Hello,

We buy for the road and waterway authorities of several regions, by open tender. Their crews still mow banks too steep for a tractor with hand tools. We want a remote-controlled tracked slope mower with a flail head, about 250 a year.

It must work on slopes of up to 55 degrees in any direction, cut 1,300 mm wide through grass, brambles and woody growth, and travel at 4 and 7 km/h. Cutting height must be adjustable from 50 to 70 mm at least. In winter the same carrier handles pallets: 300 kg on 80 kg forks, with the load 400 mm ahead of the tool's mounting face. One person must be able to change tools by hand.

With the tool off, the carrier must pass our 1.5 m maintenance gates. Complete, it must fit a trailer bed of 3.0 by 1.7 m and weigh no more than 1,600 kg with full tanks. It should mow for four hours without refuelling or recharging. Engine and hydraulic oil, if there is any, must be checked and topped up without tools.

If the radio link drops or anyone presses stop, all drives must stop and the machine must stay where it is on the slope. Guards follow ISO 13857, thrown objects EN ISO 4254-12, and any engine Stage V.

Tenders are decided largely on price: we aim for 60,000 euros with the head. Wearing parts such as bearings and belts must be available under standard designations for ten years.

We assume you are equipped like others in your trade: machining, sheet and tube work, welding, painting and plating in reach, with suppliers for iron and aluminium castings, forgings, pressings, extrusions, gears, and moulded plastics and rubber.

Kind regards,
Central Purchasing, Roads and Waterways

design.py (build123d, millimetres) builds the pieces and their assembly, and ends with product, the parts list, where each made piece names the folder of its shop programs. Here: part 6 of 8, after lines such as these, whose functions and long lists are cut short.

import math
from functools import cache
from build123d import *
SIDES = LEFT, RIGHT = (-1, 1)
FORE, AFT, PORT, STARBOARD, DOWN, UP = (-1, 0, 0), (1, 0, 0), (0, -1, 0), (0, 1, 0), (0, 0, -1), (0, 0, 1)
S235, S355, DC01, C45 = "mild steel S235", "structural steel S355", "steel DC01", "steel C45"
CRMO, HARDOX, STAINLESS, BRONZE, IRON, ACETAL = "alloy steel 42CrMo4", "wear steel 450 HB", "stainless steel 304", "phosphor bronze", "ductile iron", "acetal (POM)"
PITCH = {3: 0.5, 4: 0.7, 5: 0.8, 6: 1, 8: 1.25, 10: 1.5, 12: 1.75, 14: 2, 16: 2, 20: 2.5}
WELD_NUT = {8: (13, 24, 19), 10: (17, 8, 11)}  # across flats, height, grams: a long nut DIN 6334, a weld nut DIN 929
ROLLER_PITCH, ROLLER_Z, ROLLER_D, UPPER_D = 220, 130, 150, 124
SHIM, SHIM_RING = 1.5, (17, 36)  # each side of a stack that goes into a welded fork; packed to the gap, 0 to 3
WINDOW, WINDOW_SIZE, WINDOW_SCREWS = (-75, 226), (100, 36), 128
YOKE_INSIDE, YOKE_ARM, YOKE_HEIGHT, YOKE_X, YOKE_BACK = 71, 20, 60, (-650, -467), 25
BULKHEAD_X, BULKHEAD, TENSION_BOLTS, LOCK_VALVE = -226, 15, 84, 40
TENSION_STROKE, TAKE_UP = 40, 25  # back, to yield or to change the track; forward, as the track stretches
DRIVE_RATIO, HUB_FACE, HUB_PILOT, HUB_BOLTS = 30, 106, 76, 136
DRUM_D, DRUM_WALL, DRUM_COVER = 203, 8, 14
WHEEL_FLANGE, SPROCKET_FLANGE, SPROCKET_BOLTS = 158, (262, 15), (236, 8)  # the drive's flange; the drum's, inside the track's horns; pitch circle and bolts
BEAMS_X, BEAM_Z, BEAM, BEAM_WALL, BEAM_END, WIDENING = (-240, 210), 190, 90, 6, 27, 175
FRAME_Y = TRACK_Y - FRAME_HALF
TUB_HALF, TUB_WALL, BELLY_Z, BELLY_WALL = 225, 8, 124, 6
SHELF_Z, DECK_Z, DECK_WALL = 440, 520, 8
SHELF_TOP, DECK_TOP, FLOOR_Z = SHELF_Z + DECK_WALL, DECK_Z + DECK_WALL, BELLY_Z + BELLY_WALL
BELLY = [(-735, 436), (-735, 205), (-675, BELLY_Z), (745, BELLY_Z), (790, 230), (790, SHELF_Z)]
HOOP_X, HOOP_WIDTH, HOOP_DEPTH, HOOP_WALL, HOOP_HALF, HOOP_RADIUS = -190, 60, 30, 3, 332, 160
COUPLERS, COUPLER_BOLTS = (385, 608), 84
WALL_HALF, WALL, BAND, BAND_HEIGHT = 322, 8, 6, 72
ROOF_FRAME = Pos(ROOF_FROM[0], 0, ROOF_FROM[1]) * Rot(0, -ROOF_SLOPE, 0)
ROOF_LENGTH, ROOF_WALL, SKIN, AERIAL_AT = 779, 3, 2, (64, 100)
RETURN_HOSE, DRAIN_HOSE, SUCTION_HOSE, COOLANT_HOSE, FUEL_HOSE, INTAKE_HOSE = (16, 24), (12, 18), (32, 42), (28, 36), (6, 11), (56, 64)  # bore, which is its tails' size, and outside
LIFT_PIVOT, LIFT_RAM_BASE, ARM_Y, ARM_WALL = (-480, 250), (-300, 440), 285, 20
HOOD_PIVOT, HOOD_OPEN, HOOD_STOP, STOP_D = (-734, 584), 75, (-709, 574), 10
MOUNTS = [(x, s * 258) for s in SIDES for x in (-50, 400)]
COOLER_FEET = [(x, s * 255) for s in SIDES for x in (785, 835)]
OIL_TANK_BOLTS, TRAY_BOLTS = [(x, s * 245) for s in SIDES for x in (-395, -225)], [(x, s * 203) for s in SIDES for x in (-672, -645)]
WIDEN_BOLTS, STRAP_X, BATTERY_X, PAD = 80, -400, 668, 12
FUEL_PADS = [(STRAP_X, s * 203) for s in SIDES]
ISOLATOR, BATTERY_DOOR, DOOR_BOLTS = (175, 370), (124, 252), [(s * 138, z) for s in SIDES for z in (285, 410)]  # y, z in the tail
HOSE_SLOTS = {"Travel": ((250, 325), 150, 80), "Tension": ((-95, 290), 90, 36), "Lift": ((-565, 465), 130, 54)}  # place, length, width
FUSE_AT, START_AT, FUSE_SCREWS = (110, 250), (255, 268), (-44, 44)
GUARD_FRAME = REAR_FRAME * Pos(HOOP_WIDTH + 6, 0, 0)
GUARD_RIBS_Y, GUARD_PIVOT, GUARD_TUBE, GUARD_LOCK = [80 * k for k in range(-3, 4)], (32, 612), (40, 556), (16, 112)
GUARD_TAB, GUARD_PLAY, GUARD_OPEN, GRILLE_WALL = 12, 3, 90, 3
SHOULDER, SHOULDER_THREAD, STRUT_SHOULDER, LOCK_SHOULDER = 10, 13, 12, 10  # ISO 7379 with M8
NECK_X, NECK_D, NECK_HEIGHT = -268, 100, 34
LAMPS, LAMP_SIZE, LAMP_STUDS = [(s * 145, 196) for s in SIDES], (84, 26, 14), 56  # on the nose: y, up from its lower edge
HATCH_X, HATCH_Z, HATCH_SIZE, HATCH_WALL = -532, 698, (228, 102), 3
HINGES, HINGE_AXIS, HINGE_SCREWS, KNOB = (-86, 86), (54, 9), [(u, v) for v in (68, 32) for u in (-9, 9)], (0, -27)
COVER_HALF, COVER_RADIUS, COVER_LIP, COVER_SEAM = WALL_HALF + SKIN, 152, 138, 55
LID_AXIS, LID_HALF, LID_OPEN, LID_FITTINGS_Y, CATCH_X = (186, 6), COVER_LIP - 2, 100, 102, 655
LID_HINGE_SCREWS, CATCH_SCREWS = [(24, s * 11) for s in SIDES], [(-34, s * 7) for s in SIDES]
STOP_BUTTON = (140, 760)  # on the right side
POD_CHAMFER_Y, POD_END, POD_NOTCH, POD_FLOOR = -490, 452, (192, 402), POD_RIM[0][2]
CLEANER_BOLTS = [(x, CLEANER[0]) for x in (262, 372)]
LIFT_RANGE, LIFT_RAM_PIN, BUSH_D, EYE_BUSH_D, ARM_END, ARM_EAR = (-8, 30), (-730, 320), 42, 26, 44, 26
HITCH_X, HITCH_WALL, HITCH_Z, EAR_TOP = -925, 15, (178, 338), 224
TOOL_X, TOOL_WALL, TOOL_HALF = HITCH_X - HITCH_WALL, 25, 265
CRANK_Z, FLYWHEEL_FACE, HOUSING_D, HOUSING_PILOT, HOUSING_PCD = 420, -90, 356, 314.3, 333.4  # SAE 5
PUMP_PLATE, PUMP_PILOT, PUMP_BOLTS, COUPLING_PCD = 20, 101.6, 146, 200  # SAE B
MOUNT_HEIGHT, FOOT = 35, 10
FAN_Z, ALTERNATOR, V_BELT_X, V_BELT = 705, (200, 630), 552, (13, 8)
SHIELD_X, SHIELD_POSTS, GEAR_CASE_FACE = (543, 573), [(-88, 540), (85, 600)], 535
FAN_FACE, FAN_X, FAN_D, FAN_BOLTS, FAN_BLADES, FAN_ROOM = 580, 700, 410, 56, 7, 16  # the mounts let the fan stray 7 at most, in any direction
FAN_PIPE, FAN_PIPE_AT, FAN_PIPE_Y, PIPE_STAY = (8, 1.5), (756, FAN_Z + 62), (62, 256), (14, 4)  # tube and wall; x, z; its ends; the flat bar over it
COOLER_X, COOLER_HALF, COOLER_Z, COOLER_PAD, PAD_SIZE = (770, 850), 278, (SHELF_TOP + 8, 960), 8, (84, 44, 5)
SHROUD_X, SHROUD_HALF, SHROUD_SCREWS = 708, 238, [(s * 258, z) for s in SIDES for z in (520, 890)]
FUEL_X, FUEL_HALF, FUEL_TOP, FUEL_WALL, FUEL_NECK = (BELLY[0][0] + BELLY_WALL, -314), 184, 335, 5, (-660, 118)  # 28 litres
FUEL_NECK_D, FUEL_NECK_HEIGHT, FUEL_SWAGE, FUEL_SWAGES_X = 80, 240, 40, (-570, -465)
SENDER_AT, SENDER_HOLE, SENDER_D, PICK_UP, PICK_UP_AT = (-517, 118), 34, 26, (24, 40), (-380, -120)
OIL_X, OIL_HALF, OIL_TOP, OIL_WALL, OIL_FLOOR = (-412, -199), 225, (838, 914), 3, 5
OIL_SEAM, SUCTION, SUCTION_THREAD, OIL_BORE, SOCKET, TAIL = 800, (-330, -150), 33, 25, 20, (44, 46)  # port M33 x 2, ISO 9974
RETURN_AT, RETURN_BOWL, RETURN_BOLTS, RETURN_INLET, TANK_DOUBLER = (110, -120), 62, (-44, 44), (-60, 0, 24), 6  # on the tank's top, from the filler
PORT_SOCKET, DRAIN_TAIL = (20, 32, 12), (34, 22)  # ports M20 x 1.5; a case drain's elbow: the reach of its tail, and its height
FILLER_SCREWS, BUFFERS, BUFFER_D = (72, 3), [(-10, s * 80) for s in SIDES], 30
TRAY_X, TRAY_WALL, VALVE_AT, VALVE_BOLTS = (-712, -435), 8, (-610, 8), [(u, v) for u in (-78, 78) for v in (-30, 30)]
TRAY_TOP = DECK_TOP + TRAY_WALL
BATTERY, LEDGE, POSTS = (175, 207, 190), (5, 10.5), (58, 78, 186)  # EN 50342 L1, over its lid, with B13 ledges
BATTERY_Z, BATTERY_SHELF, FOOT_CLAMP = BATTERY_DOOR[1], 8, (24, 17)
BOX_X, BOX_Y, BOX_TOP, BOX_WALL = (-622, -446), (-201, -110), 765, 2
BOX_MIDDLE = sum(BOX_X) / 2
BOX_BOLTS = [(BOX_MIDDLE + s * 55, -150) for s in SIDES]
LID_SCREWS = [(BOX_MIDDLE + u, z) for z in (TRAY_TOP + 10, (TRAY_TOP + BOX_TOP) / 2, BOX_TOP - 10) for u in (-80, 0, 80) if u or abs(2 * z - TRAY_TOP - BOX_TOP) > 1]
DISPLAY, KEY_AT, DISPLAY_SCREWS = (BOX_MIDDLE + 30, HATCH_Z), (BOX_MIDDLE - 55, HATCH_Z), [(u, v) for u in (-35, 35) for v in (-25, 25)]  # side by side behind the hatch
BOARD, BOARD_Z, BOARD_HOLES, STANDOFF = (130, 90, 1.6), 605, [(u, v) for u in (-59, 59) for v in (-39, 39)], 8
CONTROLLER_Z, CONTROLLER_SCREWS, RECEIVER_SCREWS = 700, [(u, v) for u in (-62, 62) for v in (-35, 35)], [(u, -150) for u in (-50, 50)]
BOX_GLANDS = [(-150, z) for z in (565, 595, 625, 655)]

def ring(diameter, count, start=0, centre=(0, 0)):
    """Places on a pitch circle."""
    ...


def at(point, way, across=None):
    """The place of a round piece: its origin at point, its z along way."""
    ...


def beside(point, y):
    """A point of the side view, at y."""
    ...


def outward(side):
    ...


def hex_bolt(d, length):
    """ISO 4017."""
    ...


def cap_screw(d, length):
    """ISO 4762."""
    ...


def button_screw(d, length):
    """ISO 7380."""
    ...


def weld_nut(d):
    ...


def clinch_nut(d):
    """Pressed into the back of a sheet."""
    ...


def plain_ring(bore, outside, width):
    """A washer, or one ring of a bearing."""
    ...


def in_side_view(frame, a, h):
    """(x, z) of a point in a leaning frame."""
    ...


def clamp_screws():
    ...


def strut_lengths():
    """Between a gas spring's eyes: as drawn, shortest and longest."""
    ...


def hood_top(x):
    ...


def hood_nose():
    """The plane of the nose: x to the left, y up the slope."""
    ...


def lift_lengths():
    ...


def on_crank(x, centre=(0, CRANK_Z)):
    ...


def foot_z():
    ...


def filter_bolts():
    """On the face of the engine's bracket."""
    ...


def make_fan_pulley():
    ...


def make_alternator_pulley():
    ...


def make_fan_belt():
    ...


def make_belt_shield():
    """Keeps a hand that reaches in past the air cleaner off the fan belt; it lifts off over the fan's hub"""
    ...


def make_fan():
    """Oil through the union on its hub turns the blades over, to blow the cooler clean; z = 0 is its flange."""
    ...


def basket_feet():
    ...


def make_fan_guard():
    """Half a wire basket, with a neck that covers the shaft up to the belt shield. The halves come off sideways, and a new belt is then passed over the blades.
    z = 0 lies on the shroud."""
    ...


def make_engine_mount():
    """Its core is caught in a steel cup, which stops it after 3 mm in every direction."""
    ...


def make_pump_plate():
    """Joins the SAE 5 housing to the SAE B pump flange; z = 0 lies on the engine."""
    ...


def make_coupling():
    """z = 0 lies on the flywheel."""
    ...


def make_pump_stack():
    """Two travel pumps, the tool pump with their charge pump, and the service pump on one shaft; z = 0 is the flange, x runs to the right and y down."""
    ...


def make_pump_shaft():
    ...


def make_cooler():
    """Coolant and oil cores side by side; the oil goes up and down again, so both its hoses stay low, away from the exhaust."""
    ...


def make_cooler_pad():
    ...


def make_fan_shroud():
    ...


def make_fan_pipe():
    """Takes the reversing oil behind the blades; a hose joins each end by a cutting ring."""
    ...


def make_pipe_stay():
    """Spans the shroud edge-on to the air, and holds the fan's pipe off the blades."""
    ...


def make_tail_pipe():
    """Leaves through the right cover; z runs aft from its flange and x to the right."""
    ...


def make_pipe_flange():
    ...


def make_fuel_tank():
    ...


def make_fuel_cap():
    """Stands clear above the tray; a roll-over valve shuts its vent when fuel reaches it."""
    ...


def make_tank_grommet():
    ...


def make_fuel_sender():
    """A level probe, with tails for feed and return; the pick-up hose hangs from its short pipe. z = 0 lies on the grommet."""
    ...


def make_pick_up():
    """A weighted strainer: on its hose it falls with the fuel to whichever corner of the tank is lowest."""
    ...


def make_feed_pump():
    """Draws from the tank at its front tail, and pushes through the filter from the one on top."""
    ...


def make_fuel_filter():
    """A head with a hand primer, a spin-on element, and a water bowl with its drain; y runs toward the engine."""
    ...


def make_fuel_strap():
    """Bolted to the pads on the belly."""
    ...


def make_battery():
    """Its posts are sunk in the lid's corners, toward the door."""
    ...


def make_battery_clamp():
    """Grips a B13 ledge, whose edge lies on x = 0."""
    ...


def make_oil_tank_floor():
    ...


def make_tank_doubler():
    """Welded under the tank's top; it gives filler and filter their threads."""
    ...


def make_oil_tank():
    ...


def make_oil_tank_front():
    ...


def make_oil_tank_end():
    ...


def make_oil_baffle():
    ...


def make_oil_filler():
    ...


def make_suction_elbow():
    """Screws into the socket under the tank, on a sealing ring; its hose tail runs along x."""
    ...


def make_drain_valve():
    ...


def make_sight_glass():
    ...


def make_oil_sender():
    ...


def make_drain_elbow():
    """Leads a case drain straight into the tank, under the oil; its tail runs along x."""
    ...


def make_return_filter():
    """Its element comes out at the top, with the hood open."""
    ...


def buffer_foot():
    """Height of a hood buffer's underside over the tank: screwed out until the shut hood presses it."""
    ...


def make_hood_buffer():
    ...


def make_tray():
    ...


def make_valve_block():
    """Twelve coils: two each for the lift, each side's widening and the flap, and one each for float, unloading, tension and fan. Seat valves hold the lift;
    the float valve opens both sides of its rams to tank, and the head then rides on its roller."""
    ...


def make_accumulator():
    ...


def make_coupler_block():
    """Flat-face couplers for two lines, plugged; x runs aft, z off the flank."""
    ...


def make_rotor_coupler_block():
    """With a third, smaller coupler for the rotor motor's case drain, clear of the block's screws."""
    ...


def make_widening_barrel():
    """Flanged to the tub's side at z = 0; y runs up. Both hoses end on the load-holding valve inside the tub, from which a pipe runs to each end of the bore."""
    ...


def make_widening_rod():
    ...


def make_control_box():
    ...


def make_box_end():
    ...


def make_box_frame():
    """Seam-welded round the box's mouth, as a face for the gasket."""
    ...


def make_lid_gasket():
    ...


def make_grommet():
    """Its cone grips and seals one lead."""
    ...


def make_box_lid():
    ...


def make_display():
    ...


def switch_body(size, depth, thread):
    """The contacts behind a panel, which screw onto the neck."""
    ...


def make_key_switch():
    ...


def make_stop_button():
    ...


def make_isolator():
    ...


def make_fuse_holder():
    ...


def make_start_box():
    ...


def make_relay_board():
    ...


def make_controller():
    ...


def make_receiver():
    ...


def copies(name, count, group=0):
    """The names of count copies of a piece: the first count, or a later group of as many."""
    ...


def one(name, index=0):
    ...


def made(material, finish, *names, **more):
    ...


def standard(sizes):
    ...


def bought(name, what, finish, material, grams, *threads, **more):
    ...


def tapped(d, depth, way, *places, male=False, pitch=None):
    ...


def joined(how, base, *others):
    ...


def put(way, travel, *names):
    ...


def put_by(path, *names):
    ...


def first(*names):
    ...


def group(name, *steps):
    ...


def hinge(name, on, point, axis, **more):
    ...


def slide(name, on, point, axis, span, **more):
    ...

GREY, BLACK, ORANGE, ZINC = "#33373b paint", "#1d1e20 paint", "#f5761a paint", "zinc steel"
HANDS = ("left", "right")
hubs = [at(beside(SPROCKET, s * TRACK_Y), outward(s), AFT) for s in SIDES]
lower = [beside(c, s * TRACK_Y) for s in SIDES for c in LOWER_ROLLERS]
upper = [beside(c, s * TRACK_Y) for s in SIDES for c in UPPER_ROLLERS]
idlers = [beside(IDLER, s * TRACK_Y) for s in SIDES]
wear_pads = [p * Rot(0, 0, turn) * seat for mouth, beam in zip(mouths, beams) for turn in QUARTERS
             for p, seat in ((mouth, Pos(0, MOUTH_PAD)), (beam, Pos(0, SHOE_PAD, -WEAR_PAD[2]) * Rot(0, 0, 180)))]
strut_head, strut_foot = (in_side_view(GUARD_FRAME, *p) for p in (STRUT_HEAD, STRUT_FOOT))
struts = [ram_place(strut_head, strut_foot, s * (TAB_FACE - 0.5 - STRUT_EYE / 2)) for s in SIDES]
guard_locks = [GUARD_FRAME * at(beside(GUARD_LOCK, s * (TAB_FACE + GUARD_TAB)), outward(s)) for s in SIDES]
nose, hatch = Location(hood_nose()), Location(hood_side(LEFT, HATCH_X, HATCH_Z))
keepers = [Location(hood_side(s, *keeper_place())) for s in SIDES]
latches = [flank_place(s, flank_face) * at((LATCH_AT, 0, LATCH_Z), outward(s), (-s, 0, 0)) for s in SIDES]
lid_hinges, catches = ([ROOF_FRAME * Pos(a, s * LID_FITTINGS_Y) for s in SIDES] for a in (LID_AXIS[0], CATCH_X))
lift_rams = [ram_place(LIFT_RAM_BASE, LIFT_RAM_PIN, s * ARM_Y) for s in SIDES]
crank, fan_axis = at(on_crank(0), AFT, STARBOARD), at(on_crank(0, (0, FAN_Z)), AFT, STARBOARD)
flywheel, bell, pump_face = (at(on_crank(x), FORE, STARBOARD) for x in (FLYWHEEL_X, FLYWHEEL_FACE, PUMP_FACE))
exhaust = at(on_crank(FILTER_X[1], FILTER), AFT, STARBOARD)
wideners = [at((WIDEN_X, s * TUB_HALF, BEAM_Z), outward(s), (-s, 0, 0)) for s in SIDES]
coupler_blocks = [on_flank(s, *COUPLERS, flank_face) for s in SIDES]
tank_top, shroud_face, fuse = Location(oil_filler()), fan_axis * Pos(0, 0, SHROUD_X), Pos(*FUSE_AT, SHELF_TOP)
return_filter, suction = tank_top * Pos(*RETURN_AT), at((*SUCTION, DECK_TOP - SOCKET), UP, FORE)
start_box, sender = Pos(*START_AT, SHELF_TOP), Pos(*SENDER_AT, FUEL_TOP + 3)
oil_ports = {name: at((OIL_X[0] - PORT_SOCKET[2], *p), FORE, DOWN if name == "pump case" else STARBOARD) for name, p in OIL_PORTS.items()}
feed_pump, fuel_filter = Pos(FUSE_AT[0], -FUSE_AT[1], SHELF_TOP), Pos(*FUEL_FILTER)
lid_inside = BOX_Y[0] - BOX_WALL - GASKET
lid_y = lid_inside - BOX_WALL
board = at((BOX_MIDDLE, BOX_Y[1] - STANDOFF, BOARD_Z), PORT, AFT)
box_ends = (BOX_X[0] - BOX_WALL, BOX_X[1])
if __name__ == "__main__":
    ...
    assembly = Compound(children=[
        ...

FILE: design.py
        fan_axis * make_fan_pulley(),  # Fan pulley-1
        at(on_crank(0, ALTERNATOR), AFT) * make_alternator_pulley(),  # Alternator pulley-1
        Location() * make_fan_belt(),  # Fan belt-1
        Location() * make_belt_shield(),  # Belt shield-1
        *[at((GEAR_CASE_FACE, *p), AFT) * plain_ring(8.4, 16, SHIELD_X[1] - GEAR_CASE_FACE) for p in SHIELD_POSTS],  # Shield spacer
        *[at((SHIELD_X[1] + SKIN, *p), AFT) * hex_bolt(8, 50) for p in SHIELD_POSTS],  # Shield bolt
        fan_axis * Pos(0, 0, FAN_FACE) * make_fan(),  # Fan-1
        *[fan_axis * Pos(*p, FAN_FACE + 10) * cap_screw(8, 25) for p in ring(FAN_BOLTS, 4)],  # Fan bolt
        *[shroud_face * Rot(0, 0, turn) * make_fan_guard() for turn in (0, 180)],  # Fan guard
        *[shroud_face * at((*p, -2), DOWN) * hex_bolt(6, 10) for p in basket_feet()],  # Basket bolt
        *[shroud_face * Pos(*p, SKIN) * clinch_nut(6) for p in basket_feet()],  # Basket nut
        *[Pos(*p, SHELF_TOP) * make_engine_mount() for p in MOUNTS],  # Engine mount
        *[at((*p, SHELF_Z), DOWN) * hex_bolt(10, 20) for p in MOUNTS],  # Mount bolt
        *[Pos(*p, foot_z() + FOOT) * hex_bolt(10, 20) for p in MOUNTS],  # Mount bolt
        flywheel * make_coupling(),  # Coupling-1
        *[flywheel * Pos(*p, 10) * cap_screw(8, 25) for p in ring(COUPLING_PCD, 6)],  # Coupling screw
        bell * make_pump_plate(),  # Pump plate-1
        *[bell * Pos(*p, PUMP_PLATE) * hex_bolt(10, 35) for p in ring(HOUSING_PCD, 8, 22.5)],  # Plate bolt
        pump_face * make_pump_stack(),  # Pump stack-1
        pump_face * make_pump_shaft(),  # Pump shaft-1
        *[pump_face * Pos(s * PUMP_BOLTS / 2, 0, 16) * cap_screw(12, 35) for s in SIDES],  # Pump screw
        exhaust * make_tail_pipe(),  # Tail pipe-1
        exhaust * make_pipe_flange(),  # Pipe flange-1
        *[exhaust * Pos(s * 39, 0, 6) * hex_bolt(8, 16) for s in SIDES],  # Pipe bolt
        Location() * make_cooler(),  # Cooler-1
        *[Pos(sum(COOLER_X) / 2, y, SHELF_TOP) * make_cooler_pad() for _, y in COOLER_FEET[::2]],  # Cooler pad
        *[at((*p, SHELF_Z), DOWN) * hex_bolt(10, 30) for p in COOLER_FEET],  # Cooler bolt
        Location() * make_fan_shroud(),  # Fan shroud-1
        at(beside(FAN_PIPE_AT, FAN_PIPE_Y[0]), STARBOARD) * make_fan_pipe(),  # Fan pipe-1
        Pos(FAN_PIPE_AT[0], 0, FAN_PIPE_AT[1] + FAN_PIPE[0] / 2) * make_pipe_stay(),  # Pipe stay-1
        *[at((COOLER_X[0] - SKIN, *p), FORE) * hex_bolt(6, 12) for p in SHROUD_SCREWS],  # Shroud bolt
        Location() * make_fuel_tank(),  # Fuel tank-1
        Pos(*FUEL_NECK, FUEL_TOP + FUEL_NECK_HEIGHT) * make_fuel_cap(),  # Fuel cap-1
        Pos(*SENDER_AT, FUEL_TOP) * make_tank_grommet(),  # Tank grommet-1
        sender * make_fuel_sender(),  # Fuel sender-1
        Pos(*PICK_UP_AT, FLOOR_Z + FUEL_WALL) * make_pick_up(),  # Pick-up-1
        feed_pump * make_feed_pump(),  # Feed pump-1
        fuel_filter * make_fuel_filter(),  # Fuel filter-1
        *[at(p, PORT) * Pos(0, 0, 8) * cap_screw(8, 20) for p in filter_bolts()],  # Fuel filter screw
        Pos(STRAP_X, 0) * make_fuel_strap(),  # Fuel strap-1
        *[Pos(*p, FLOOR_Z + PAD + 2) * cap_screw(8, 12) for p in FUEL_PADS],  # Strap screw
        Pos(BATTERY_X, 0, BATTERY_Z) * make_battery(),  # Battery-1
        *[Pos(BATTERY_X + s * BATTERY[0] / 2, 0, BATTERY_Z) * Rot(0, 0, 90 - 90 * s) * make_battery_clamp() for s in SIDES],  # Battery clamp
        *[Pos(*p, BATTERY_Z + FOOT_CLAMP[1]) * hex_bolt(8, 25) for p in clamp_screws()],  # Battery bolt
        Location() * make_oil_tank_floor(),  # Oil tank floor-1
        Location() * make_oil_tank(),  # Oil tank-1
        Location() * make_oil_tank_front(),  # Oil tank front-1
        *[Pos(0, s * (OIL_HALF + OIL_WALL / 2)) * make_oil_tank_end() for s in SIDES],  # Oil tank end
        Location() * make_oil_baffle(),  # Oil baffle-1
        tank_top * make_tank_doubler(),  # Tank doubler-1
        tank_top * make_oil_filler(),  # Oil filler-1
        *[tank_top * Pos(*p, 3) * button_screw(5, 12) for p in ring(*FILLER_SCREWS)],  # Filler screw
        return_filter * make_return_filter(),  # Return filter-1
        *[return_filter * Pos(0, v, 7) * cap_screw(6, 16) for v in RETURN_BOLTS],  # Filter screw
        suction * plain_ring(SUCTION_THREAD, 48, SOCKET),  # Suction socket-1
        suction * make_suction_elbow(),  # Suction elbow-1
        *[p * Pos(0, 0, -PORT_SOCKET[2]) * plain_ring(*PORT_SOCKET) for p in oil_ports.values()],  # Port socket
        oil_ports["drain"] * make_drain_valve(),  # Drain valve-1
        oil_ports["glass"] * make_sight_glass(),  # Sight glass-1
        oil_ports["sender"] * make_oil_sender(),  # Oil sender-1

        *[oil_ports[name] * make_drain_elbow() for name in ("pump case", "motor case")],  # Drain elbow
        *[tank_top * Pos(*p) * weld_nut(8) for p in BUFFERS],  # Buffer post
        *[tank_top * Pos(*p, buffer_foot()) * make_hood_buffer() for p in BUFFERS],  # Hood buffer
        *[Pos(*p, DECK_TOP + OIL_FLOOR) * hex_bolt(8, 16) for p in OIL_TANK_BOLTS],  # Tank bolt
        Location() * make_tray(),  # Tray-1
        *[Pos(*p, TRAY_TOP) * hex_bolt(8, 16) for p in TRAY_BOLTS],  # Tray bolt
        Pos(*VALVE_AT, TRAY_TOP) * make_valve_block(),  # Valve block-1
        *[Pos(*VALVE_AT, TRAY_TOP + 10) * Pos(*p) * cap_screw(8, 20) for p in VALVE_BOLTS],  # Valve screw
        at((VALVE_AT[0] - 66, VALVE_AT[1], TRAY_TOP + 46), FORE) * make_accumulator(),  # Accumulator-1
        coupler_blocks[0] * make_coupler_block(),  # Coupler block-1
        coupler_blocks[1] * make_rotor_coupler_block(),  # Rotor coupler block-1
        *[p * Pos(s * COUPLER_BOLTS / 2, 0, 12) * cap_screw(8, 25) for p in coupler_blocks for s in SIDES],  # Coupler screw
        *[p * make_widening_barrel() for p in wideners],  # Widening barrel
        *[p * make_widening_rod() for p in wideners],  # Widening rod
        *[p * Pos(s * WIDEN_BOLTS / 2, 0, 12) * hex_bolt(10, 30) for p in wideners for s in SIDES],  # Widening bolt
        Location() * make_control_box(),  # Control box-1
        *[Pos(x, 0) * make_box_end() for x in box_ends],  # Box end
        *[at((x, *p), AFT) * make_grommet() for x in box_ends for p in BOX_GLANDS],  # Grommet
        *[Pos(*p, TRAY_TOP + BOX_WALL) * hex_bolt(8, 10) for p in BOX_BOLTS],  # Box bolt
        Location() * make_box_frame(),  # Box frame-1
        Location() * make_lid_gasket(),  # Lid gasket-1
        Location() * make_box_lid(),  # Box lid-1
        *[at(beside(p, lid_y), PORT) * button_screw(4, 10) for p in LID_SCREWS],  # Lid screw
        *[at(beside(p, BOX_Y[0]), STARBOARD) * clinch_nut(4) for p in LID_SCREWS],  # Lid nut
        at(beside(DISPLAY, lid_y), PORT, AFT) * make_display(),  # Display-1
        *[at((DISPLAY[0] + u, lid_inside, DISPLAY[1] + v), STARBOARD) * button_screw(4, 8) for u, v in DISPLAY_SCREWS],  # Display screw
        at(beside(KEY_AT, lid_y), PORT, UP) * make_key_switch(),  # Key switch-1
        at(beside(KEY_AT, lid_inside), STARBOARD, AFT) * switch_body(30, 26, 22),  # Key contact-1
        board * make_relay_board(),  # Relay board-1
        *[board * Pos(*p, -STANDOFF) * plain_ring(3, 4.2, STANDOFF) for p in BOARD_HOLES],  # Standoff
        *[board * Pos(*p, BOARD[2]) * cap_screw(3, 6) for p in BOARD_HOLES],  # Board screw
        at((BOX_MIDDLE, BOX_Y[1], CONTROLLER_Z), STARBOARD, FORE) * make_controller(),  # Controller-1
        at((BOX_MIDDLE, RECEIVER_SCREWS[0][1], BOX_TOP), UP, FORE) * make_receiver(),  # Receiver-1
        *[at((BOX_MIDDLE + u, BOX_Y[1] - BOX_WALL, CONTROLLER_Z + v), PORT) * button_screw(5, 10) for u, v in CONTROLLER_SCREWS],  # Unit screw
        *[at((BOX_MIDDLE + u, y, BOX_TOP - BOX_WALL), DOWN) * button_screw(5, 10) for u, y in RECEIVER_SCREWS],  # Unit screw
        at(beside(STOP_BUTTON, COVER_HALF), STARBOARD) * make_stop_button(),  # Stop button-1
        at(beside(STOP_BUTTON, WALL_HALF), PORT, AFT) * switch_body(32, 34, 22),  # Stop contact-1
        at((BELLY[-1][0], *ISOLATOR), AFT, DOWN) * make_isolator(),  # Isolator-1
        at((BELLY[-1][0] - BELLY_WALL, *ISOLATOR), FORE, STARBOARD) * switch_body(48, 36, 24),  # Isolator contact-1
        fuse * make_fuse_holder(),  # Fuse holder-1
        start_box * make_start_box(),  # Start box-1
        *[p * Pos(u, 0, 4) * button_screw(5, 12) for p in (fuse, start_box, feed_pump) for u in FUSE_SCREWS],  # Fuse screw
    ])

    pieces, bodies, joins, joints, couples, loops, drives = {}, {"hull": []}, [], [], [], [], []

    def ram_joints(name, on, place, lengths, moved, pin):
        """A ram swings on its base and slides; its rod's pin closes the loop."""
        drawn, shortest, longest = lengths
        joints.extend([hinge(f"{name} barrel", on, place.position, STARBOARD),
                       slide(f"{name} rod", f"{name} barrel", place.position, Plane(place).z_dir, [shortest - drawn, longest - drawn])])
        loops.append({"between": [f"{name} rod", moved], "at": beside(pin, place.position.Y), "axis": STARBOARD})

    def weld_nuts(name, d):
        return bought(name, f"weld nut M{d}, {WELD_NUT[d][1]} high", "steel", "steel", WELD_NUT[d][2], *tapped(d, WELD_NUT[d][1], UP, (0, 0, 0)))

    # Running gear
    TRAVEL_DRIVE = "planetary travel drive 30:1 with two-speed piston motor 18/10 cm3 and spring brake"
    pieces |= made(S355, GREY, "Track frame", "Front peak", "Rear peak", "Peak stay", "Tie eye", "Yoke rail", "Bulkhead", "Motor plate", "Slide beam",
                   "Beam shoe", "Shoe cap", "Sprocket flange", "Drive gusset", "Widening lug", "Frame cover", "Track guide", "Idler hub", "Idler wheel", "Sprocket drum", "Drum cover")
    pieces |= made(IRON, GREY, "Lower roller", "Upper roller") | made(HARDOX, GREY, "Sprocket")
    pieces |= made(C45, ZINC, "Lower axle", "Upper axle", "Idler axle") | made(S355, ZINC, "Lower collar", "Upper collar", "Idler collar", "Yoke arm", "Yoke back", "Bush retainer")
    pieces |= made(ACETAL, "black plastic", "Wear pad") | made(STAINLESS, "stainless steel", "Pad shim")
    pieces |= bought("Window grommet", "rubber edging for a 6 mm plate, ring {} x {}".format(*WINDOW_SIZE), "black rubber", "rubber EPDM", 12)
    pieces |= standard({"Frame cover bolt": "ISO4017 M6x10", "Guide bolt": "ISO4017 M10x16", "Collar bolt": "ISO4017 M6x25",
                        "Axle washer": "ISO7089 M16", "Axle bolt": "ISO4017 M16x35", "Yoke screw": "ISO4762 M10x40", "Tension rod bolt": "ISO4017 M12x45",
                        "Tension ram screw": "ISO4762 M10x30", "Drive screw": "ISO4762 M12x35", "Drum bolt": "ISO4017 M14x30"})
    pieces["Sprocket bolt"] = {"bought": "ISO4017 M10x40", "finish": "blackened steel"}
    ROLLER_BEARING, IDLER_BEARINGS = "sealed ball bearing 6205-2RS", "sealed spherical roller bearing 22205-2RS, 25 x 52 x 23"
    TENSIONER = "hydraulic cylinder 45/30 x 65 for 250 bar, with non-return valve, 190 bar relief valve and bleed screw in its port"
    pieces |= bought("Idler inner ring", IDLER_BEARINGS, "steel", "steel", 80) | bought("Idler outer ring", IDLER_BEARINGS, "steel", "steel", 150)
    pieces |= bought("Shim", "stainless shim washers {} x {}, pack of {} mm".format(*SHIM_RING, SHIM), "stainless steel", "stainless steel 304", 9)
    pieces |= bought("Roller inner ring", ROLLER_BEARING, "steel", "steel", 45) | bought("Roller outer ring", ROLLER_BEARING, "steel", "steel", 85)
    pieces |= bought("Track", "high-lug rubber track belt 280 x 72 x 47 with steel cores", "#222224 rubber", "rubber NR", 58000)
    pieces |= bought("Tension barrel", TENSIONER, BLACK, "steel", 1900, *tapped(10, 14, UP, *[(f * TENSION_BOLTS / 2, 0, 0) for f in SIDES]))
    pieces |= bought("Tension rod", TENSIONER, "chrome", "steel", 1100, *tapped(12, 24, DOWN, (0, 0, BULKHEAD_X - YOKE_X[1] - YOKE_BACK)))
    for name, grams in (("Drive housing", 11500), ("Travel motor", 5200), ("Motor barrel", 2400), ("Brake pack", 500), ("Main bearing", 900), ("Face seal", 250)):
        pieces |= bought(name, TRAVEL_DRIVE, GREY if grams > 5000 else "steel", "steel", grams)
    pieces |= bought("Drive output", TRAVEL_DRIVE, BLACK, "steel", 9500, *tapped(14, 16, DOWN, *[(*c, HUB_FACE) for c in ring(HUB_BOLTS, 5, 180)]))

    running_gear, rollers = [], {}
    for k, (s, hand) in enumerate(zip(SIDES, HANDS)):
        own = lambda name, count=1: copies(name, count, k)
        it = lambda name: one(name, k)
        frame, yoke, track, out, inward = f"{hand} widening", f"{hand} tensioner", f"{hand} track", outward(s), outward(-s)
        plates = [*own("Front peak", 2), *own("Rear peak", 2), *own("Tie eye", 2), *own("Yoke rail", 4), *own("Bulkhead", 3), it("Motor plate"), *own("Slide beam", 2), it("Widening lug"), it("Drive gusset")]
        drive_unit = [it("Drive housing"), it("Travel motor"), it("Brake pack"), *own("Main bearing", 2), it("Face seal")]
        bodies[frame] = [it("Track"), it("Track frame"), *plates, it("Peak stay"), it("Frame cover"), *own("Frame cover bolt", 2), *own("Track guide", 2), *own("Guide bolt", 4),
                         *own("Beam shoe", 2), *own("Shoe cap", 2), it("Window grommet"), it("Tension barrel"), *own("Tension ram screw", 2), *drive_unit, *own("Drive screw", 6),
                         *own("Wear pad", 16)[1::2], *own("Pad shim", 16)[1::2]]
        bodies[yoke] = [*own("Yoke arm", 2), it("Yoke back"), *own("Yoke screw", 4), it("Tension rod"), it("Tension rod bolt")]
        bodies[track] = [it("Drive output"), it("Sprocket"), it("Sprocket drum"), it("Drum cover"), *own("Drum bolt", 5),
                         it("Sprocket flange"), *own("Sprocket bolt", 8)]
        bodies[f"{hand} motor"] = [it("Motor barrel")]
        joins += joined("weld", it("Track frame"), *plates) + joined("weld", it("Peak stay"), *own("Rear peak", 2)) + joined("weld", it("Motor plate"), own("Slide beam", 2)[1])  # MAG fillets
        joins += joined("weld", it("Drive gusset"), it("Motor plate"), own("Bulkhead", 3)[2]) + [[*pair, "weld"] for pair in zip(own("Beam shoe", 2), own("Slide beam", 2))]
        joins += joined("snap", it("Track frame"), it("Window grommet")) + [[*pair, "weld"] for pair in zip(own("Shoe cap", 2), own("Beam shoe", 2))]
        joins += joined("weld", it("Sprocket drum"), it("Sprocket flange"), it("Drum cover")) + joined("weld", it("Idler hub"), it("Idler wheel"))
        joints += [slide(frame, "hull", (BEAMS_X[0], s * FRAME_Y, BEAM_Z), out, [0, WIDENING]),
                   slide(yoke, frame, idlers[k], AFT, [0, TENSION_STROKE]),  # a new track ends its way forward; the take-up is left out of the range
                   hinge(track, frame, hubs[k].position, PORT), hinge(f"{hand} motor", frame, hubs[k].position, PORT)]
        couples += [{"follows": f"{hand} motor", "drive": track, "ratio": DRIVE_RATIO, "between": [it("Motor barrel"), it("Drive output")], "unit": True},
                    {"follows": f"{hand} idler", "drive": track, "between": [it("Idler wheel"), it("Sprocket")], "belt": it("Track")}]
        drives += [{"joint": track, "by": [it("Travel motor"), it("Motor barrel")], "rated": 1000, "peak": 1800, "speed": 650, "brake": True},  # 140 and 250 bar
                   {"joint": yoke, "by": [it("Tension barrel"), it("Tension rod")], "rated": 8000, "peak": 30000, "speed": 20, "brake": True}]  # fed at 50 bar, locked to 190

        steps = [group(f"{hand} frame", first(it("Track frame")), put(DOWN, 200, *own("Bulkhead", 3)), put(FORE, 260, *own("Yoke rail", 4)), put(AFT, 200, it("Drive gusset")),
                       put(UP, 60, *own("Front peak", 2), *own("Rear peak", 2)), put(AFT, 80, it("Peak stay")), put(out, 30, *own("Tie eye", 2)),
                       put(inward, 30, *own("Slide beam", 2), it("Widening lug")), put(inward, 30, it("Motor plate"), *own("Beam shoe", 2)), put(inward, 20, *own("Shoe cap", 2))),
                 first(f"@{hand} frame"), put(inward, 20, it("Window grommet")),
                 put(inward, 260, *drive_unit, it("Motor barrel"), it("Drive output")), put(inward, 40, *own("Drive screw", 6))]
        spindles = [(f"{hand} idler", "Idler", k, k, idlers[k])]
        spindles += [(f"{hand} lower roller {n + 1}", "Lower", 4 * k + n, 4 * k + n, lower[4 * k + n]) for n in range(4)]
        spindles += [(f"{hand} upper roller {n + 1}", "Upper", 2 * k + n, 8 + 2 * k + n, upper[2 * k + n]) for n in range(2)]
        for name, kind, n, pair, centre in spindles:
            inner, outer = (copies(f"{'Idler' if kind == 'Idler' else 'Roller'} {race} ring", 2, pair) for race in ("inner", "outer"))
            shaft, collars, carrier = one(f"{kind} axle", n), copies(f"{kind} collar", 2, n), yoke if kind == "Idler" else frame
            wheel = [it("Idler hub"), it("Idler wheel")] if kind == "Idler" else [one(f"{kind} roller", n)]
            bodies[name] = wheel + outer
            bodies[carrier] += [shaft, *inner, *collars]
            joins += joined("press", wheel[0], *outer) + joined("press", shaft, *inner)
            joints.append(hinge(name, carrier, centre, PORT))
            rollers |= {} if kind == "Idler" else {name: ROLLER_D if kind == "Lower" else UPPER_D}
            build = [first(wheel[0]), *[put(PORT, 100, w) for w in wheel[1:]], put(PORT, 180, shaft)]
            build += [put(outward(f), 60, *names) for j, f in enumerate(SIDES) for names in ([inner[j], outer[j]], [collars[j]])]
            if kind == "Idler":
                steps += [group(name, *build, *[put(outward(f), 40, arm) for f, arm in zip(SIDES, own("Yoke arm", 2))],
                                group(yoke, first(it("Tension barrel"), it("Tension rod")), put(FORE, 20, it("Yoke back")), put(FORE, 50, it("Tension rod bolt"))),
                                put(AFT, 40, f"@{yoke}"), put(AFT, 45, *own("Yoke screw", 4))),
                          put(FORE, 500, f"@{name}"), put(AFT, 40, *own("Tension ram screw", 2))]
            else:
                shims, washers, bolts = (copies(part, 2, pair) for part in ("Shim", "Axle washer", "Axle bolt"))
                bodies[frame] += shims + washers + bolts
                way = DOWN if kind == "Lower" else UP
                steps += [group(name, *build), put(way, 160, f"@{name}"), put(way, 70, *shims)]
                steps += [put(outward(f), 45, part) for j, f in enumerate(SIDES) for part in (washers[j], bolts[j])]
        steps += [put_by([((DRUM_D - WHEEL_FLANGE) / 2 - 0.5, 0, 0), (0, s * 160, 0)], it("Sprocket")),
                  group(f"{hand} drum", first(it("Sprocket drum")), put(inward, 50, it("Sprocket flange")), put(out, 30, it("Drum cover"))), put(out, 150, f"@{hand} drum"),
                  put(out, 55, *own("Drum bolt", 5)),
                  *[put_by([(0, -s * 42, 0), (0, 0, -s * half * 300)], *some) for half, some in ((1, own("Sprocket bolt", 8)[:5]), (-1, own("Sprocket bolt", 8)[5:]))],
                  put(DOWN, 60, *own("Track guide", 2)), *[put(outward(f), 30, *copies("Guide bolt", 2, 2 * k + j)) for j, f in enumerate(SIDES)],
                  put(out, 20, it("Frame cover")), put(out, 20, *own("Frame cover bolt", 2)),
                  put(inward, 380, *own("Bush retainer", 2))]
        for n, way in enumerate(Plane(p).y_dir for p in wear_pads[16 * k : 16 * k + 8 : 2]):  # face by face, both beams at once; grease holds pads and shims until they are in
            at_mouth, on_shoe = ([own(name, 16)[2 * n + end :: 8] for name in ("Wear pad", "Pad shim")] for end in (0, 1))
            steps += [put(way, 30, *at_mouth[0], *on_shoe[1]), put(way, 30, *at_mouth[1], *on_shoe[0])]
        running_gear += [group(f"{hand} track unit", *steps), put(out, 420, f"@{hand} track unit"), put(inward, 30, *own("Collar bolt", 8))]

    # Hull and guard: MAG-welded in a jig, then powder-coated
    pieces |= made(S355, GREY, "Belly", "Tub side", "Sleeve", "Shelf", "Deck", "Mid hoop", "Rear hoop", "Flank", "Bay wall", "Sill band", "Wall post", "Front roof tab",
                   "Rear roof tab", "Guard arm", "Guard tab", "Stop pin", "Strap pad", "Floor stop", "Lift boss", "Ram boss", "Nose plate",
                   "Guard side", "Guard bow", "Guard bar", "Guard tube", "Guard rib", "Guard grille", "Strut lug", "Tub doubler",
                   "Sleeve collar", "Battery shelf", "Sump cover", "Hoop eye", "Hoop stay", "Guard lip")
    pieces |= made(DC01, GREY, "Flank cover", "Service cover", "Battery door") | bought("Tube plug", "ribbed end plug for tube 30 x 3", "black plastic", "LDPE", 4)
    pieces |= standard({"Flank bolt": "ISO4017 M8x10", "Service bolt": "ISO4017 M8x10", "Guard hinge bolt": "ISO4017 M12x40", "Guard hinge nut": "ISO7040 M12", "Guard hinge washer": "ISO7089 M12",
                        "Door bolt": "ISO4017 M6x10", "Sump screw": "ISO7380 M8x10", "Stay screw": "ISO4017 M8x16", "Stay bolt": "ISO4017 M8x25",
                        "Clip screw": "ISO7380 M6x8", "Guard screw": "ISO7380 M5x8"})
    pieces |= bought("Stay spacer", "spacer sleeve 8.4 x 16 x 4", ZINC, "steel", 5) | bought("Hose clip", f"rubber-lined P-clip DIN 3016, {RETURN_HOSE[1]} mm", ZINC, "steel", 16)
    STRUT = "gas spring 8/19, 450 N, stroke 180, with eyes"
    pieces |= bought("Strut barrel", STRUT, BLACK, "steel", 170) | bought("Strut rod", STRUT, "chrome", "steel", 120) | weld_nuts("Tub nut", 10)
    pieces |= bought("Stay nut", "weld-in threaded sleeve M8, 14 x 30", "steel", "steel", 24, *tapped(8, HOOP_DEPTH, UP, (0, 0, 0)))
    for name, length in (("Strut screw", STRUT_SHOULDER), ("Guard lock bolt", LOCK_SHOULDER)):
        pieces |= bought(name, f"shoulder screw ISO 7379, {SHOULDER} x {length}, M8", "blackened steel", "steel", 21, *tapped(8, SHOULDER_THREAD, DOWN, (0, 0, 0), male=True))
    for name, (_, length, width) in HOSE_SLOTS.items():
        pieces |= bought(f"{name} grommet", f"rubber edging for an 8 mm plate, ring {length} x {width}", "black rubber", "rubber EPDM", 15)
    bodies["guard"] = [*copies("Guard side", 2), *copies("Guard bow", 4), *copies("Guard bar", 7), "Guard tube-1", *copies("Tube plug", 2), *copies("Guard rib", 7), "Guard grille-1",
                       *copies("Guard lip", 2), *copies("Guard screw", 8), *copies("Strut lug", 2), *copies("Strut screw", 2)]
    unlocked = {f"{hand} guard lock": 17 * 360 for hand in HANDS}
    joints.append(hinge("guard", "hull", beside(in_side_view(GUARD_FRAME, *GUARD_PIVOT), 0), PORT, range=[0, GUARD_OPEN], after=unlocked, holds_by=["Strut barrel-1", "Strut rod-1"]))
    joins += joined("weld", "Guard grille-1", *copies("Guard bow", 2))
    joins += joined("weld", "Belly-1", *copies("Strap pad", 2), "Floor stop-1") + joined("weld", "Mid hoop-1", *copies("Front roof tab", 2))
    joins += joined("weld", "Battery shelf-1", "Belly-1", *copies("Tub side", 2), "Floor stop-2", "Floor stop-3")
    joins += joined("weld", "Rear hoop-1", *copies("Rear roof tab", 2), *copies("Guard arm", 2), *copies("Guard tab", 4), "Hoop eye-1", *copies("Stay nut", 4))
    joins += joined("weld", "Guard tube-1", *copies("Guard side", 2), *copies("Guard rib", 7)) + joined("weld", "Guard bow-4", *copies("Guard rib", 7))
    joins += joined("press", "Guard tube-1", *copies("Tube plug", 2))
    joins += [join for bow in copies("Guard bow", 4) for join in joined("weld", bow, *copies("Guard side", 2), *copies("Guard bar", 7))]
    for k, (s, hand) in enumerate(zip(SIDES, HANDS)):
        lock = f"{hand} guard lock"
        bodies[lock], bodies[f"{hand} strut barrel"], bodies[f"{hand} strut rod"] = [one("Guard lock bolt", k)], [one("Strut barrel", k)], [one("Strut rod", k)]
        joints.append({**slide(lock, "hull", guard_locks[k].position, outward(s), [0, unlocked[lock]]), "type": "screw", "pitch": PITCH[8], "comes_out": True})
        ram_joints(f"{hand} strut", "guard", struts[k], strut_lengths(), "hull", strut_foot)
        joins += joined("weld", one("Guard side", k), one("Strut lug", k), one("Guard lip", k)) + joined("snap", one("Tub side", k), *(one(f"{name} grommet", k) for name in HOSE_SLOTS))
        joins += joined("weld", one("Tub doubler", k), *(one(n, k) for n in ("Tub side", "Lift boss", "Ram boss"))) + joined("weld", one("Tub side", k), *copies("Tub nut", 2, k))
        joins += joined("weld", one("Tub side", k), "Belly-1", "Nose plate-1", *copies("Sleeve", 2), *(one(n, k) for n in ("Shelf", "Deck", "Stop pin", "Lift boss", "Ram boss")))
        joins += joined("weld", one("Bay wall", k), "Mid hoop-1", "Rear hoop-1", *(one(n, k) for n in ("Shelf", "Sill band", "Wall post")))
        joins += joined("weld", one("Deck", k), one("Flank", k)) + joined("weld", one("Shelf", k), "Mid hoop-1")
        joins += [[*pair, "weld"] for pair in zip(copies("Sleeve collar", 2, k), copies("Sleeve", 2))]

    def each_side(travel, *names, count=1):
        """Steps that put copies on at the left and at the right: from outside, or with a negative travel from inside."""
        return [put(outward(s if travel > 0 else -s), abs(travel), *(c for name in names for c in copies(name, count, k))) for k, s in enumerate(SIDES)]

    hull_steps = [group("hull weldment", first("Belly-1"), put(UP, 30, *copies("Strap pad", 2), "Floor stop-1"), put(UP, 30, "Nose plate-1"), *each_side(30, "Tub side"),
                        put(FORE, 30, "Battery shelf-1"), put(UP, 30, "Floor stop-2", "Floor stop-3"),
                        put(PORT, 720, *copies("Sleeve", 2)), *each_side(30, "Sleeve collar", count=2), *each_side(60, "Stop pin", "Lift boss", "Ram boss"), *each_side(60, "Tub doubler"),
                        *each_side(-20, "Tub nut", count=2), put(UP, 100, *copies("Shelf", 2)), put(UP, 120, *copies("Deck", 2)),
                        *each_side(40, "Flank"), put(UP, 220, "Mid hoop-1"), put(UP, 260, *copies("Bay wall", 2)), put(AFT, 300, "Rear hoop-1"),
                        *each_side(30, "Sill band"), *each_side(30, "Wall post"), *each_side(40, "Stay nut", count=2),
                        put(AFT, 40, *copies("Front roof tab", 2), *copies("Guard tab", 4)),
                        put(FORE, 40, *copies("Rear roof tab", 2)), put(UP, 60, *copies("Guard arm", 2), "Hoop eye-1")),
                  first("@hull weldment"), *each_side(-20, *(f"{name} grommet" for name in HOSE_SLOTS)), put(UP, 20, *copies("Grease nipple", 5)[1:]),
                  put(PORT, 30, *copies("Hose clip", 3)), put(PORT, 20, *copies("Clip screw", 3)), put(DOWN, 20, "Sump cover-1"), put(DOWN, 20, *copies("Sump screw", 4))]
    guard_aft, guard_up = Plane(GUARD_FRAME).x_dir, Plane(GUARD_FRAME).z_dir
    guard_steps = [group("guard", first("Guard tube-1"), put(PORT, 640, *copies("Guard rib", 7)), *each_side(30, "Guard side"), put(guard_aft, 120, *copies("Guard bow", 4)),
                         put(-guard_up, 600, *copies("Guard bar", 7)), put(-guard_aft, 60, "Guard grille-1"), *each_side(-20, "Strut lug"), *each_side(20, "Guard lip"),
                         *each_side(20, "Tube plug"), *each_side(20, "Guard screw", count=4), *each_side(-30, "Strut barrel", "Strut rod"), *each_side(-30, "Strut screw")),
                   put_by([(0, 0, 14), (400, 0, 0)], "@guard"), *each_side(-20, "Guard hinge bush"), *each_side(45, "Guard hinge bolt", "Guard lock bolt"),
                   *each_side(-25, "Guard hinge washer"), *each_side(-25, "Guard hinge nut"),
                   *[put_by([(0, -s * 27, 0), (-100, 0, 0), (0, 0, 70), (0, s * 200, 0)], one("Strut screw", 2 + k)) for k, s in enumerate(SIDES)]]

    # Hood and covers
    HINGE, LATCH = "friction hinge 36 x 53, 0.6 N m", "rubber draw latch 130 with T-handle"
    TORQUE_HINGE, CATCH = "stainless torque hinge 40 x 76, 6 N m", "quarter-turn wing latch with spring detent, grip 5"
    pieces |= made(DC01, ORANGE, "Hood", "Hood front", "Hood spine", "Roof", "Roof spine", "Roof lid", "Lid spine", "Left front cover", "Right front cover", "Left engine cover", "Right engine cover")
    pieces |= made(S355, ORANGE, "Hood neck", "Hood ear") | made(DC01, BLACK, "Nose panel", "Pod", "Pod cheek", "Pod nose") | made(S355, ZINC, "Hood pivot") | made("PC", "clear", "Hatch")
    pieces |= standard({"Nose screw": "ISO7380 M5x8", "Lamp screw": "ISO7380 M5x12", "Hood bolt": "ISO4017 M8x16", "Hood screw": "ISO7380 M4x8", "Hatch screw": "ISO7380 M4x8",
                        "Latch screw": "ISO7380 M5x10", "Roof screw": "ISO7380 M6x12", "Lip screw": "ISO7380 M6x10", "Sill screw": "ISO7380 M6x8",
                        "Pod bolt": "ISO4017 M6x12", "Pod nut": "ISO7040 M6", "Cleaner bolt": "ISO4017 M8x16", "Nose nut": "CLINCH M5", "Lip nut": "CLINCH M6",
                        "Aerial nut": "ISO7040 M12", "Lid hinge screw": "ISO7380 M5x8", "Catch screw": "ISO7380 M4x6"})
    for name, way, foot in (("Roof leaf", -1, -SKIN), ("Lid wing", 1, 0)):
        pieces |= bought(name, TORQUE_HINGE, "stainless steel", "stainless steel 304", 85, *tapped(5, 7, UP, *[(way * u, v, foot) for u, v in LID_HINGE_SCREWS]))
    pieces |= bought("Lid catch", CATCH, BLACK, "zinc", 45, *tapped(4, 5, UP, *[(*p, 0) for p in CATCH_SCREWS])) | bought("Catch knob", CATCH, BLACK, "zinc", 30)
    pieces |= bought("Aerial", "low-profile aerial 870 MHz, IP67, with stud M12 and coaxial lead", "black plastic", "ASA", 60, *tapped(12, 20, DOWN, (0, 0, 0), male=True))
    pieces |= bought("Lamp", "LED head lamp 12 V 6 W, IP67", "#f2f2ee plastic", "PC", 60, *tapped(5, 9, UP, *[(s * LAMP_STUDS / 2, 0, 0) for s in SIDES]))
    pieces |= bought("Hinge leaf", HINGE, "black plastic", "PA6-GF30", 12, *tapped(4, 7, UP, *[(*p, 0) for p in HINGE_SCREWS[:2]]))
    pieces |= bought("Hinge wing", HINGE, "black plastic", "PA6-GF30", 12, *tapped(4, 7, UP, *[(*p, HATCH_WALL) for p in HINGE_SCREWS[2:]]))
    pieces |= bought("Hatch knob", "wing knob 34, M4", "black plastic", "PA6", 10, *tapped(4, 7, UP, (0, 0, 0)))
    pieces |= bought("Latch base", LATCH, BLACK, "steel", 25) | bought("Latch strap", LATCH, "black rubber", "rubber EPDM", 25)
    pieces |= bought("Latch keeper", "keeper for a rubber draw latch", "black plastic", "PA6-GF30", 10, *tapped(4, 8, UP, (-10, 0, 0), (10, 0, 0)))
    pieces |= bought("Air cleaner", "dry air cleaner 5 inch with cyclone pre-cleaner and blockage switch", "#1b1b1d plastic", "PP", 2600, *tapped(8, 16, UP, *[(*p, POD_FLOOR) for p in CLEANER_BOLTS]))
    bodies["hood"] = ["Hood-1", "Hood front-1", "Nose panel-1", "Hood spine-1", "Hood neck-1", *copies("Nose screw", 4), *copies("Nose nut", 4), *copies("Lamp", 2), *copies("Lamp screw", 4),
                      *copies("Hood ear", 2), *copies("Hinge leaf", 2), *copies("Hood screw", 8), *copies("Latch keeper", 2)]
    bodies["hatch"] = ["Hatch-1", "Hatch knob-1", *copies("Hinge wing", 2), *copies("Hatch screw", 5)]
    joins += joined("weld", "Hood-1", "Hood front-1", "Hood spine-1", "Hood neck-1") + joined("weld", "Hood front-1", *copies("Hood ear", 2)) + joined("weld", "Pod cheek-1", "Pod-1", "Pod nose-1")
    bodies["roof lid"] = ["Roof lid-1", "Lid spine-1", *copies("Lid wing", 2), *copies("Lid hinge screw", 4, 1), *copies("Lid catch", 2), *copies("Catch screw", 4)]
    joins += joined("press", "Hood front-1", *copies("Nose nut", 4)) + joined("press", "Roof-1", *copies("Lip nut", 10))
    joins += joined("weld", "Roof-1", "Roof spine-1") + joined("weld", "Roof lid-1", "Lid spine-1")
    above_roof, along_roof = Plane(ROOF_FRAME).z_dir, Plane(ROOF_FRAME).x_dir
    joints.append(hinge("roof lid", "hull", (ROOF_FRAME * Pos(LID_AXIS[0], 0, LID_AXIS[1])).position, PORT, range=[0, LID_OPEN], after={f"{hand} catch": 90 for hand in HANDS},
                        holds_by=["Roof leaf-1", "Lid wing-1"]))
    for k, hand in enumerate(HANDS):
        bodies[f"{hand} latch"], bodies[f"{hand} catch"] = [one("Latch strap", k)], [one("Catch knob", k)]
        joints.append(hinge(f"{hand} catch", "roof lid", catches[k].position, above_roof * -SIDES[k], range=[0, 90], holds_by=[one("Lid catch", k), one("Catch knob", k)]))
        joints.append(hinge(f"{hand} latch", "hull", (latches[k] * Pos(0, 0, 15)).position, Plane(latches[k]).x_dir, range=[0, 70], holds_by=[one("Latch strap", k), one("Latch keeper", k)]))
    joints += [hinge("hood", "hull", beside(HOOD_PIVOT, 0), PORT, range=[0, HOOD_OPEN], after={"left latch": 70, "right latch": 70}, holds_by="hand"),
               hinge("hatch", "hood", (hatch * Pos(0, *HINGE_AXIS)).position, -Plane(hatch).x_dir, range=[0, 100], holds_by=["Hinge leaf-1", "Hinge wing-1"])]
    stops = [{"joint": "hood", "at": HOOD_OPEN, "between": ["Hood ear-1", "Stop pin-1"]}, {"joint": "hood", "at": 0, "between": ["Hood-1", "Hood buffer-1"]},
             {"joint": "roof lid", "at": 0, "between": ["Roof lid-1", "Roof-1"]}]

    ahead, beside_hatch = hood_nose().z_dir, Plane(hatch).z_dir
    off_flank = [Plane(p).z_dir for p in latches]
    cover_steps = [group("roof lid", first("Roof lid-1"), put(above_roof, 20, "Lid spine-1"), put_by([along_roof * -18, above_roof * 20], *copies("Lid catch", 2), *copies("Catch knob", 2)),
                         put(-above_roof, 20, *copies("Catch screw", 4))),
                   group("roof", first("Roof-1"), put(above_roof, 30, "Roof spine-1"), put(above_roof, 30, "Aerial-1"), put(-above_roof, 30, *copies("Lip nut", 10), "Aerial nut-1"),
                         put_by([along_roof * -10.5, above_roof * 30], "@roof lid"), put(above_roof, 20, *copies("Roof leaf", 2), *copies("Lid wing", 2)), put(-above_roof, 20, *copies("Lid hinge screw", 8))),
                   put(above_roof, 40, "@roof"), put(above_roof, 20, *copies("Roof screw", 4)),
                   group("pod", first("Pod-1"), put(FORE, 30, "Pod cheek-1"), put(FORE, 30, "Pod nose-1"), put(STARBOARD, 320, "Air cleaner-1"), put(DOWN, 20, *copies("Cleaner bolt", 2))),
                   group("left covers", first("@pod"), put(STARBOARD, 30, "Left front cover-1", "Left engine cover-1"), put_by([(0, -14, 0), (420, 0, 0)], *copies("Pod bolt", 3)),
                         put(PORT, 20, "Pod bolt-4", "Pod bolt-5"), put(STARBOARD, 20, *copies("Pod nut", 5))),
                   group("right engine cover", first("Right engine cover-1"), put(STARBOARD, 60, "Stop button-1"), put(PORT, 60, "Stop contact-1")),
                   put(PORT, 300, "@left covers"), put(STARBOARD, 300, "Right front cover-1", "@right engine cover"),
                   put(above_roof, 20, *copies("Lip screw", 10)), *each_side(20, "Sill screw", count=4), *each_side(20, "Service cover"), *each_side(20, "Service bolt", count=4),
                   *each_side(20, "Stay spacer"), *each_side(20, "Hoop stay"), *each_side(20, "Stay screw"), *each_side(60, "Stay bolt", count=2),
                   group("hood weldment", first("Hood front-1"), put(-ahead, 20, *copies("Nose nut", 4)), put(-ahead, 60, *copies("Hood ear", 2)), put(-ahead, 100, "Hood-1"), put(hood_top(NECK_X).z_dir, 30, "Hood spine-1", "Hood neck-1")),
                   group("hatch", first("Hatch-1"), put(beside_hatch, 20, "Hatch knob-1", *copies("Hinge leaf", 2), *copies("Hinge wing", 2)), put(-beside_hatch, 20, *copies("Hatch screw", 5))),

                   group("hood", first("@hood weldment"), put(ahead, 20, "Nose panel-1"), put(ahead, 20, *copies("Nose screw", 4), *copies("Lamp", 2)), put(-ahead, 20, *copies("Lamp screw", 4)),
                         put(beside_hatch, 20, "@hatch"), put(-beside_hatch, 20, *copies("Hood screw", 4)),
                         *[step for k, p in enumerate(keepers) for step in (put(Plane(p).z_dir, 20, one("Latch keeper", k)), put(-Plane(p).z_dir, 20, *copies("Hood screw", 2, 2 + k)))]),
                   put(UP, 450, "@hood"), *each_side(20, "Hood pivot"), *each_side(20, "Hood bolt"),
                   *[step for k, way in enumerate(off_flank) for step in (put(way, 40, one("Latch base", k), one("Latch strap", k)), put(way, 20, *copies("Latch screw", 2, k)))]]

    # Lift and hitch
    LIFT_CYLINDER, FLAP_CYLINDER = "hydraulic cylinder 50/25 x 105 with hose-burst valve", "hydraulic cylinder 32/20 x 95 with relief valves, 60 bar"
    pieces |= made(S355, GREY, "Lift arm", "Lift tube", "Lift gusset") | made(BRONZE, "bronze", "Lift bush", "Eye bush", "Roll bush")
    pieces |= made(CRMO, ZINC, "Lift pivot", "Ram pivot", "Roll peg", "Ram pin", "Clevis pin") | bought("Pin washer", "large washer ISO 7093, 10.5 x 30 x 2.5", ZINC, "steel", 12)
    pieces |= made(S355, ZINC, "Hitch plate", "Hitch ear", "Hitch boss", "Tool plate", "Hitch pin", "Roll housing", "Roll disc", "Roll washer", "Pulley washer")
    pieces |= standard({"Lift bolt": "ISO4017 M20x70", "Ram pivot bolt": "ISO4017 M16x75", "Pin bolt": "ISO4017 M10x16", "Hitch bolt": "ISO4017 M16x35",
                        "Roll bolt": "ISO4017 M20x40", "Peg bolt": "ISO4017 M14x35", "Hitch screw": "ISO4762 M10x30"})
    pieces |= bought("Lift barrel", LIFT_CYLINDER, BLACK, "steel", 3100) | bought("Lift rod", LIFT_CYLINDER, "blackened steel", "steel", 2000)
    pieces |= bought("Locking lever", "ratcheting clamp lever, screw M16x40", ZINC, "steel", 380, *tapped(16, HITCH_WALL + TOOL_WALL, DOWN, (0, 0, 0), male=True))
    pieces |= bought("Safety catch", "spring clip (R-clip), wire 3.5 mm, for a 30 mm pin", ZINC, "spring steel", 12, flexible=True)
    bodies["lift"] = [*copies("Lift arm", 2), "Lift tube-1", *copies("Lift gusset", 2), *copies("Lift bush", 2), "Hitch plate-1", *copies("Hitch ear", 2), *copies("Hitch bolt", 2),
                      *copies("Eye bush", 2), *copies("Shim", 2, 12), *copies("Grease nipple", 5, 1), *copies("Hitch boss", 2),
                      *copies("Hitch screw", 2), *copies("Safety catch", 2), *copies("Locking lever", 2), "Tool plate-1", *copies("Hitch pin", 2), "Roll housing-1", "Roll bush-1", "Roll disc-1"]
    joins += joined("weld", "Lift tube-1", *copies("Lift arm", 2), *copies("Lift gusset", 2)) + joined("weld", "Hitch plate-1", *copies("Hitch ear", 2), *copies("Hitch boss", 2))
    joins += joined("weld", "Tool plate-1", *copies("Hitch pin", 2), "Roll housing-1") + joined("weld", "Roll housing-1", "Roll disc-1") + joined("press", "Roll housing-1", "Roll bush-1")
    joints.append(hinge("lift", "hull", beside(LIFT_PIVOT, 0), STARBOARD, range=LIFT_RANGE))
    drives.append({"joint": "lift", "by": ["Lift barrel-1", "Lift rod-1"], "rated": 6400, "peak": 7300, "speed": 20, "brake": True})  # two rams at 140 and 160 bar, 156 from the pivot
    for k, hand in enumerate(HANDS):
        bodies[f"{hand} lift barrel"], bodies[f"{hand} lift rod"] = [one("Lift barrel", k)], [one(n, k) for n in ("Lift rod", "Ram pin", "Pin washer", "Pin bolt")]
        joins += joined("weld", one("Lift arm", k), one("Lift gusset", k)) + joined("press", one("Lift arm", k), one("Lift bush", k), one("Eye bush", k)) + joined("clamp", one("Hitch pin", k), one("Safety catch", k))
        ram_joints(f"{hand} lift", "hull", lift_rams[k], lift_lengths(), "lift", LIFT_RAM_PIN)
    lift_steps = [group("lift frame", first("Lift tube-1"), *each_side(20, "Lift arm"), put(AFT, 40, *copies("Lift gusset", 2)), *each_side(30, "Lift bush", "Eye bush"),
                        put(AFT, 20, "Grease nipple-6", "Grease nipple-8")),
                  *each_side(120, "Lift barrel", "Lift rod"), *each_side(60, "Ram pivot"), *each_side(90, "Ram pivot bolt"),
                  put(FORE, 420, "@lift frame"), *each_side(50, "Lift pivot"), *each_side(80, "Lift bolt"), *each_side(60, "Ram pin"), put(FORE, 200, *copies("Pin washer", 2)),
                  *[put_by([(0, -s * 17, 0), (-200, 0, 0)], one("Pin bolt", k)) for k, s in enumerate(SIDES)], put(UP, 20, "Grease nipple-7", "Grease nipple-9"),
                  group("hitch", first("Hitch plate-1"), put(AFT, 20, *copies("Hitch ear", 2)), put(UP, 30, *copies("Hitch boss", 2))),
                  put(FORE, 120, "@hitch"), put(DOWN, 50, *copies("Shim", 2, 12)), *each_side(40, "Hitch bolt"), put(FORE, 40, *copies("Hitch screw", 2))]

    # Flail head
    FLANGE_BEARING, ROTOR_MOTOR, SWING_BEARING = "flange bearing unit UCF207", "hydraulic gear motor 21 cm3, 290 bar, SAE A, with cross-line relief valves", "self-aligning ball bearing 2207-RS, sealed toward the rotor"
    pieces |= made(S355, GREY, "Head shell", "Left head side", "Right head side", "Side rib", "Nipple guard", "Shell rib", "Hitch back", "Box top", "Box cheek", "Roll pin", "Flap",
                   "Flap doubler", "Flap cheek", "Flap lug", "Roller bracket", "Roller pin", "Roller tube", "Roller end", "Belt post", "Tower gusset", "Slot cover", "Ram pad", "Shell liner")
    pieces |= made(S355, BLACK, "Skid", "Skid runner", "Rotor tube", "Left stub", "Drive stub", "Knife lug", "Balance weight") | made(DC01, GREY, "Belt guard", "Belt lid")
    pieces |= made(S235, ZINC, "Left ram bracket", "Right ram bracket", "Left flap bracket", "Right flap bracket", "Clamp strip") | made(C45, ZINC, "Bearing housing")
    pieces |= made(HARDOX, BLACK, "Knife blade") | made("rubber NR", "black rubber", "Curtain") | weld_nuts("Box nut", 10) | weld_nuts("Skid nut", 10)
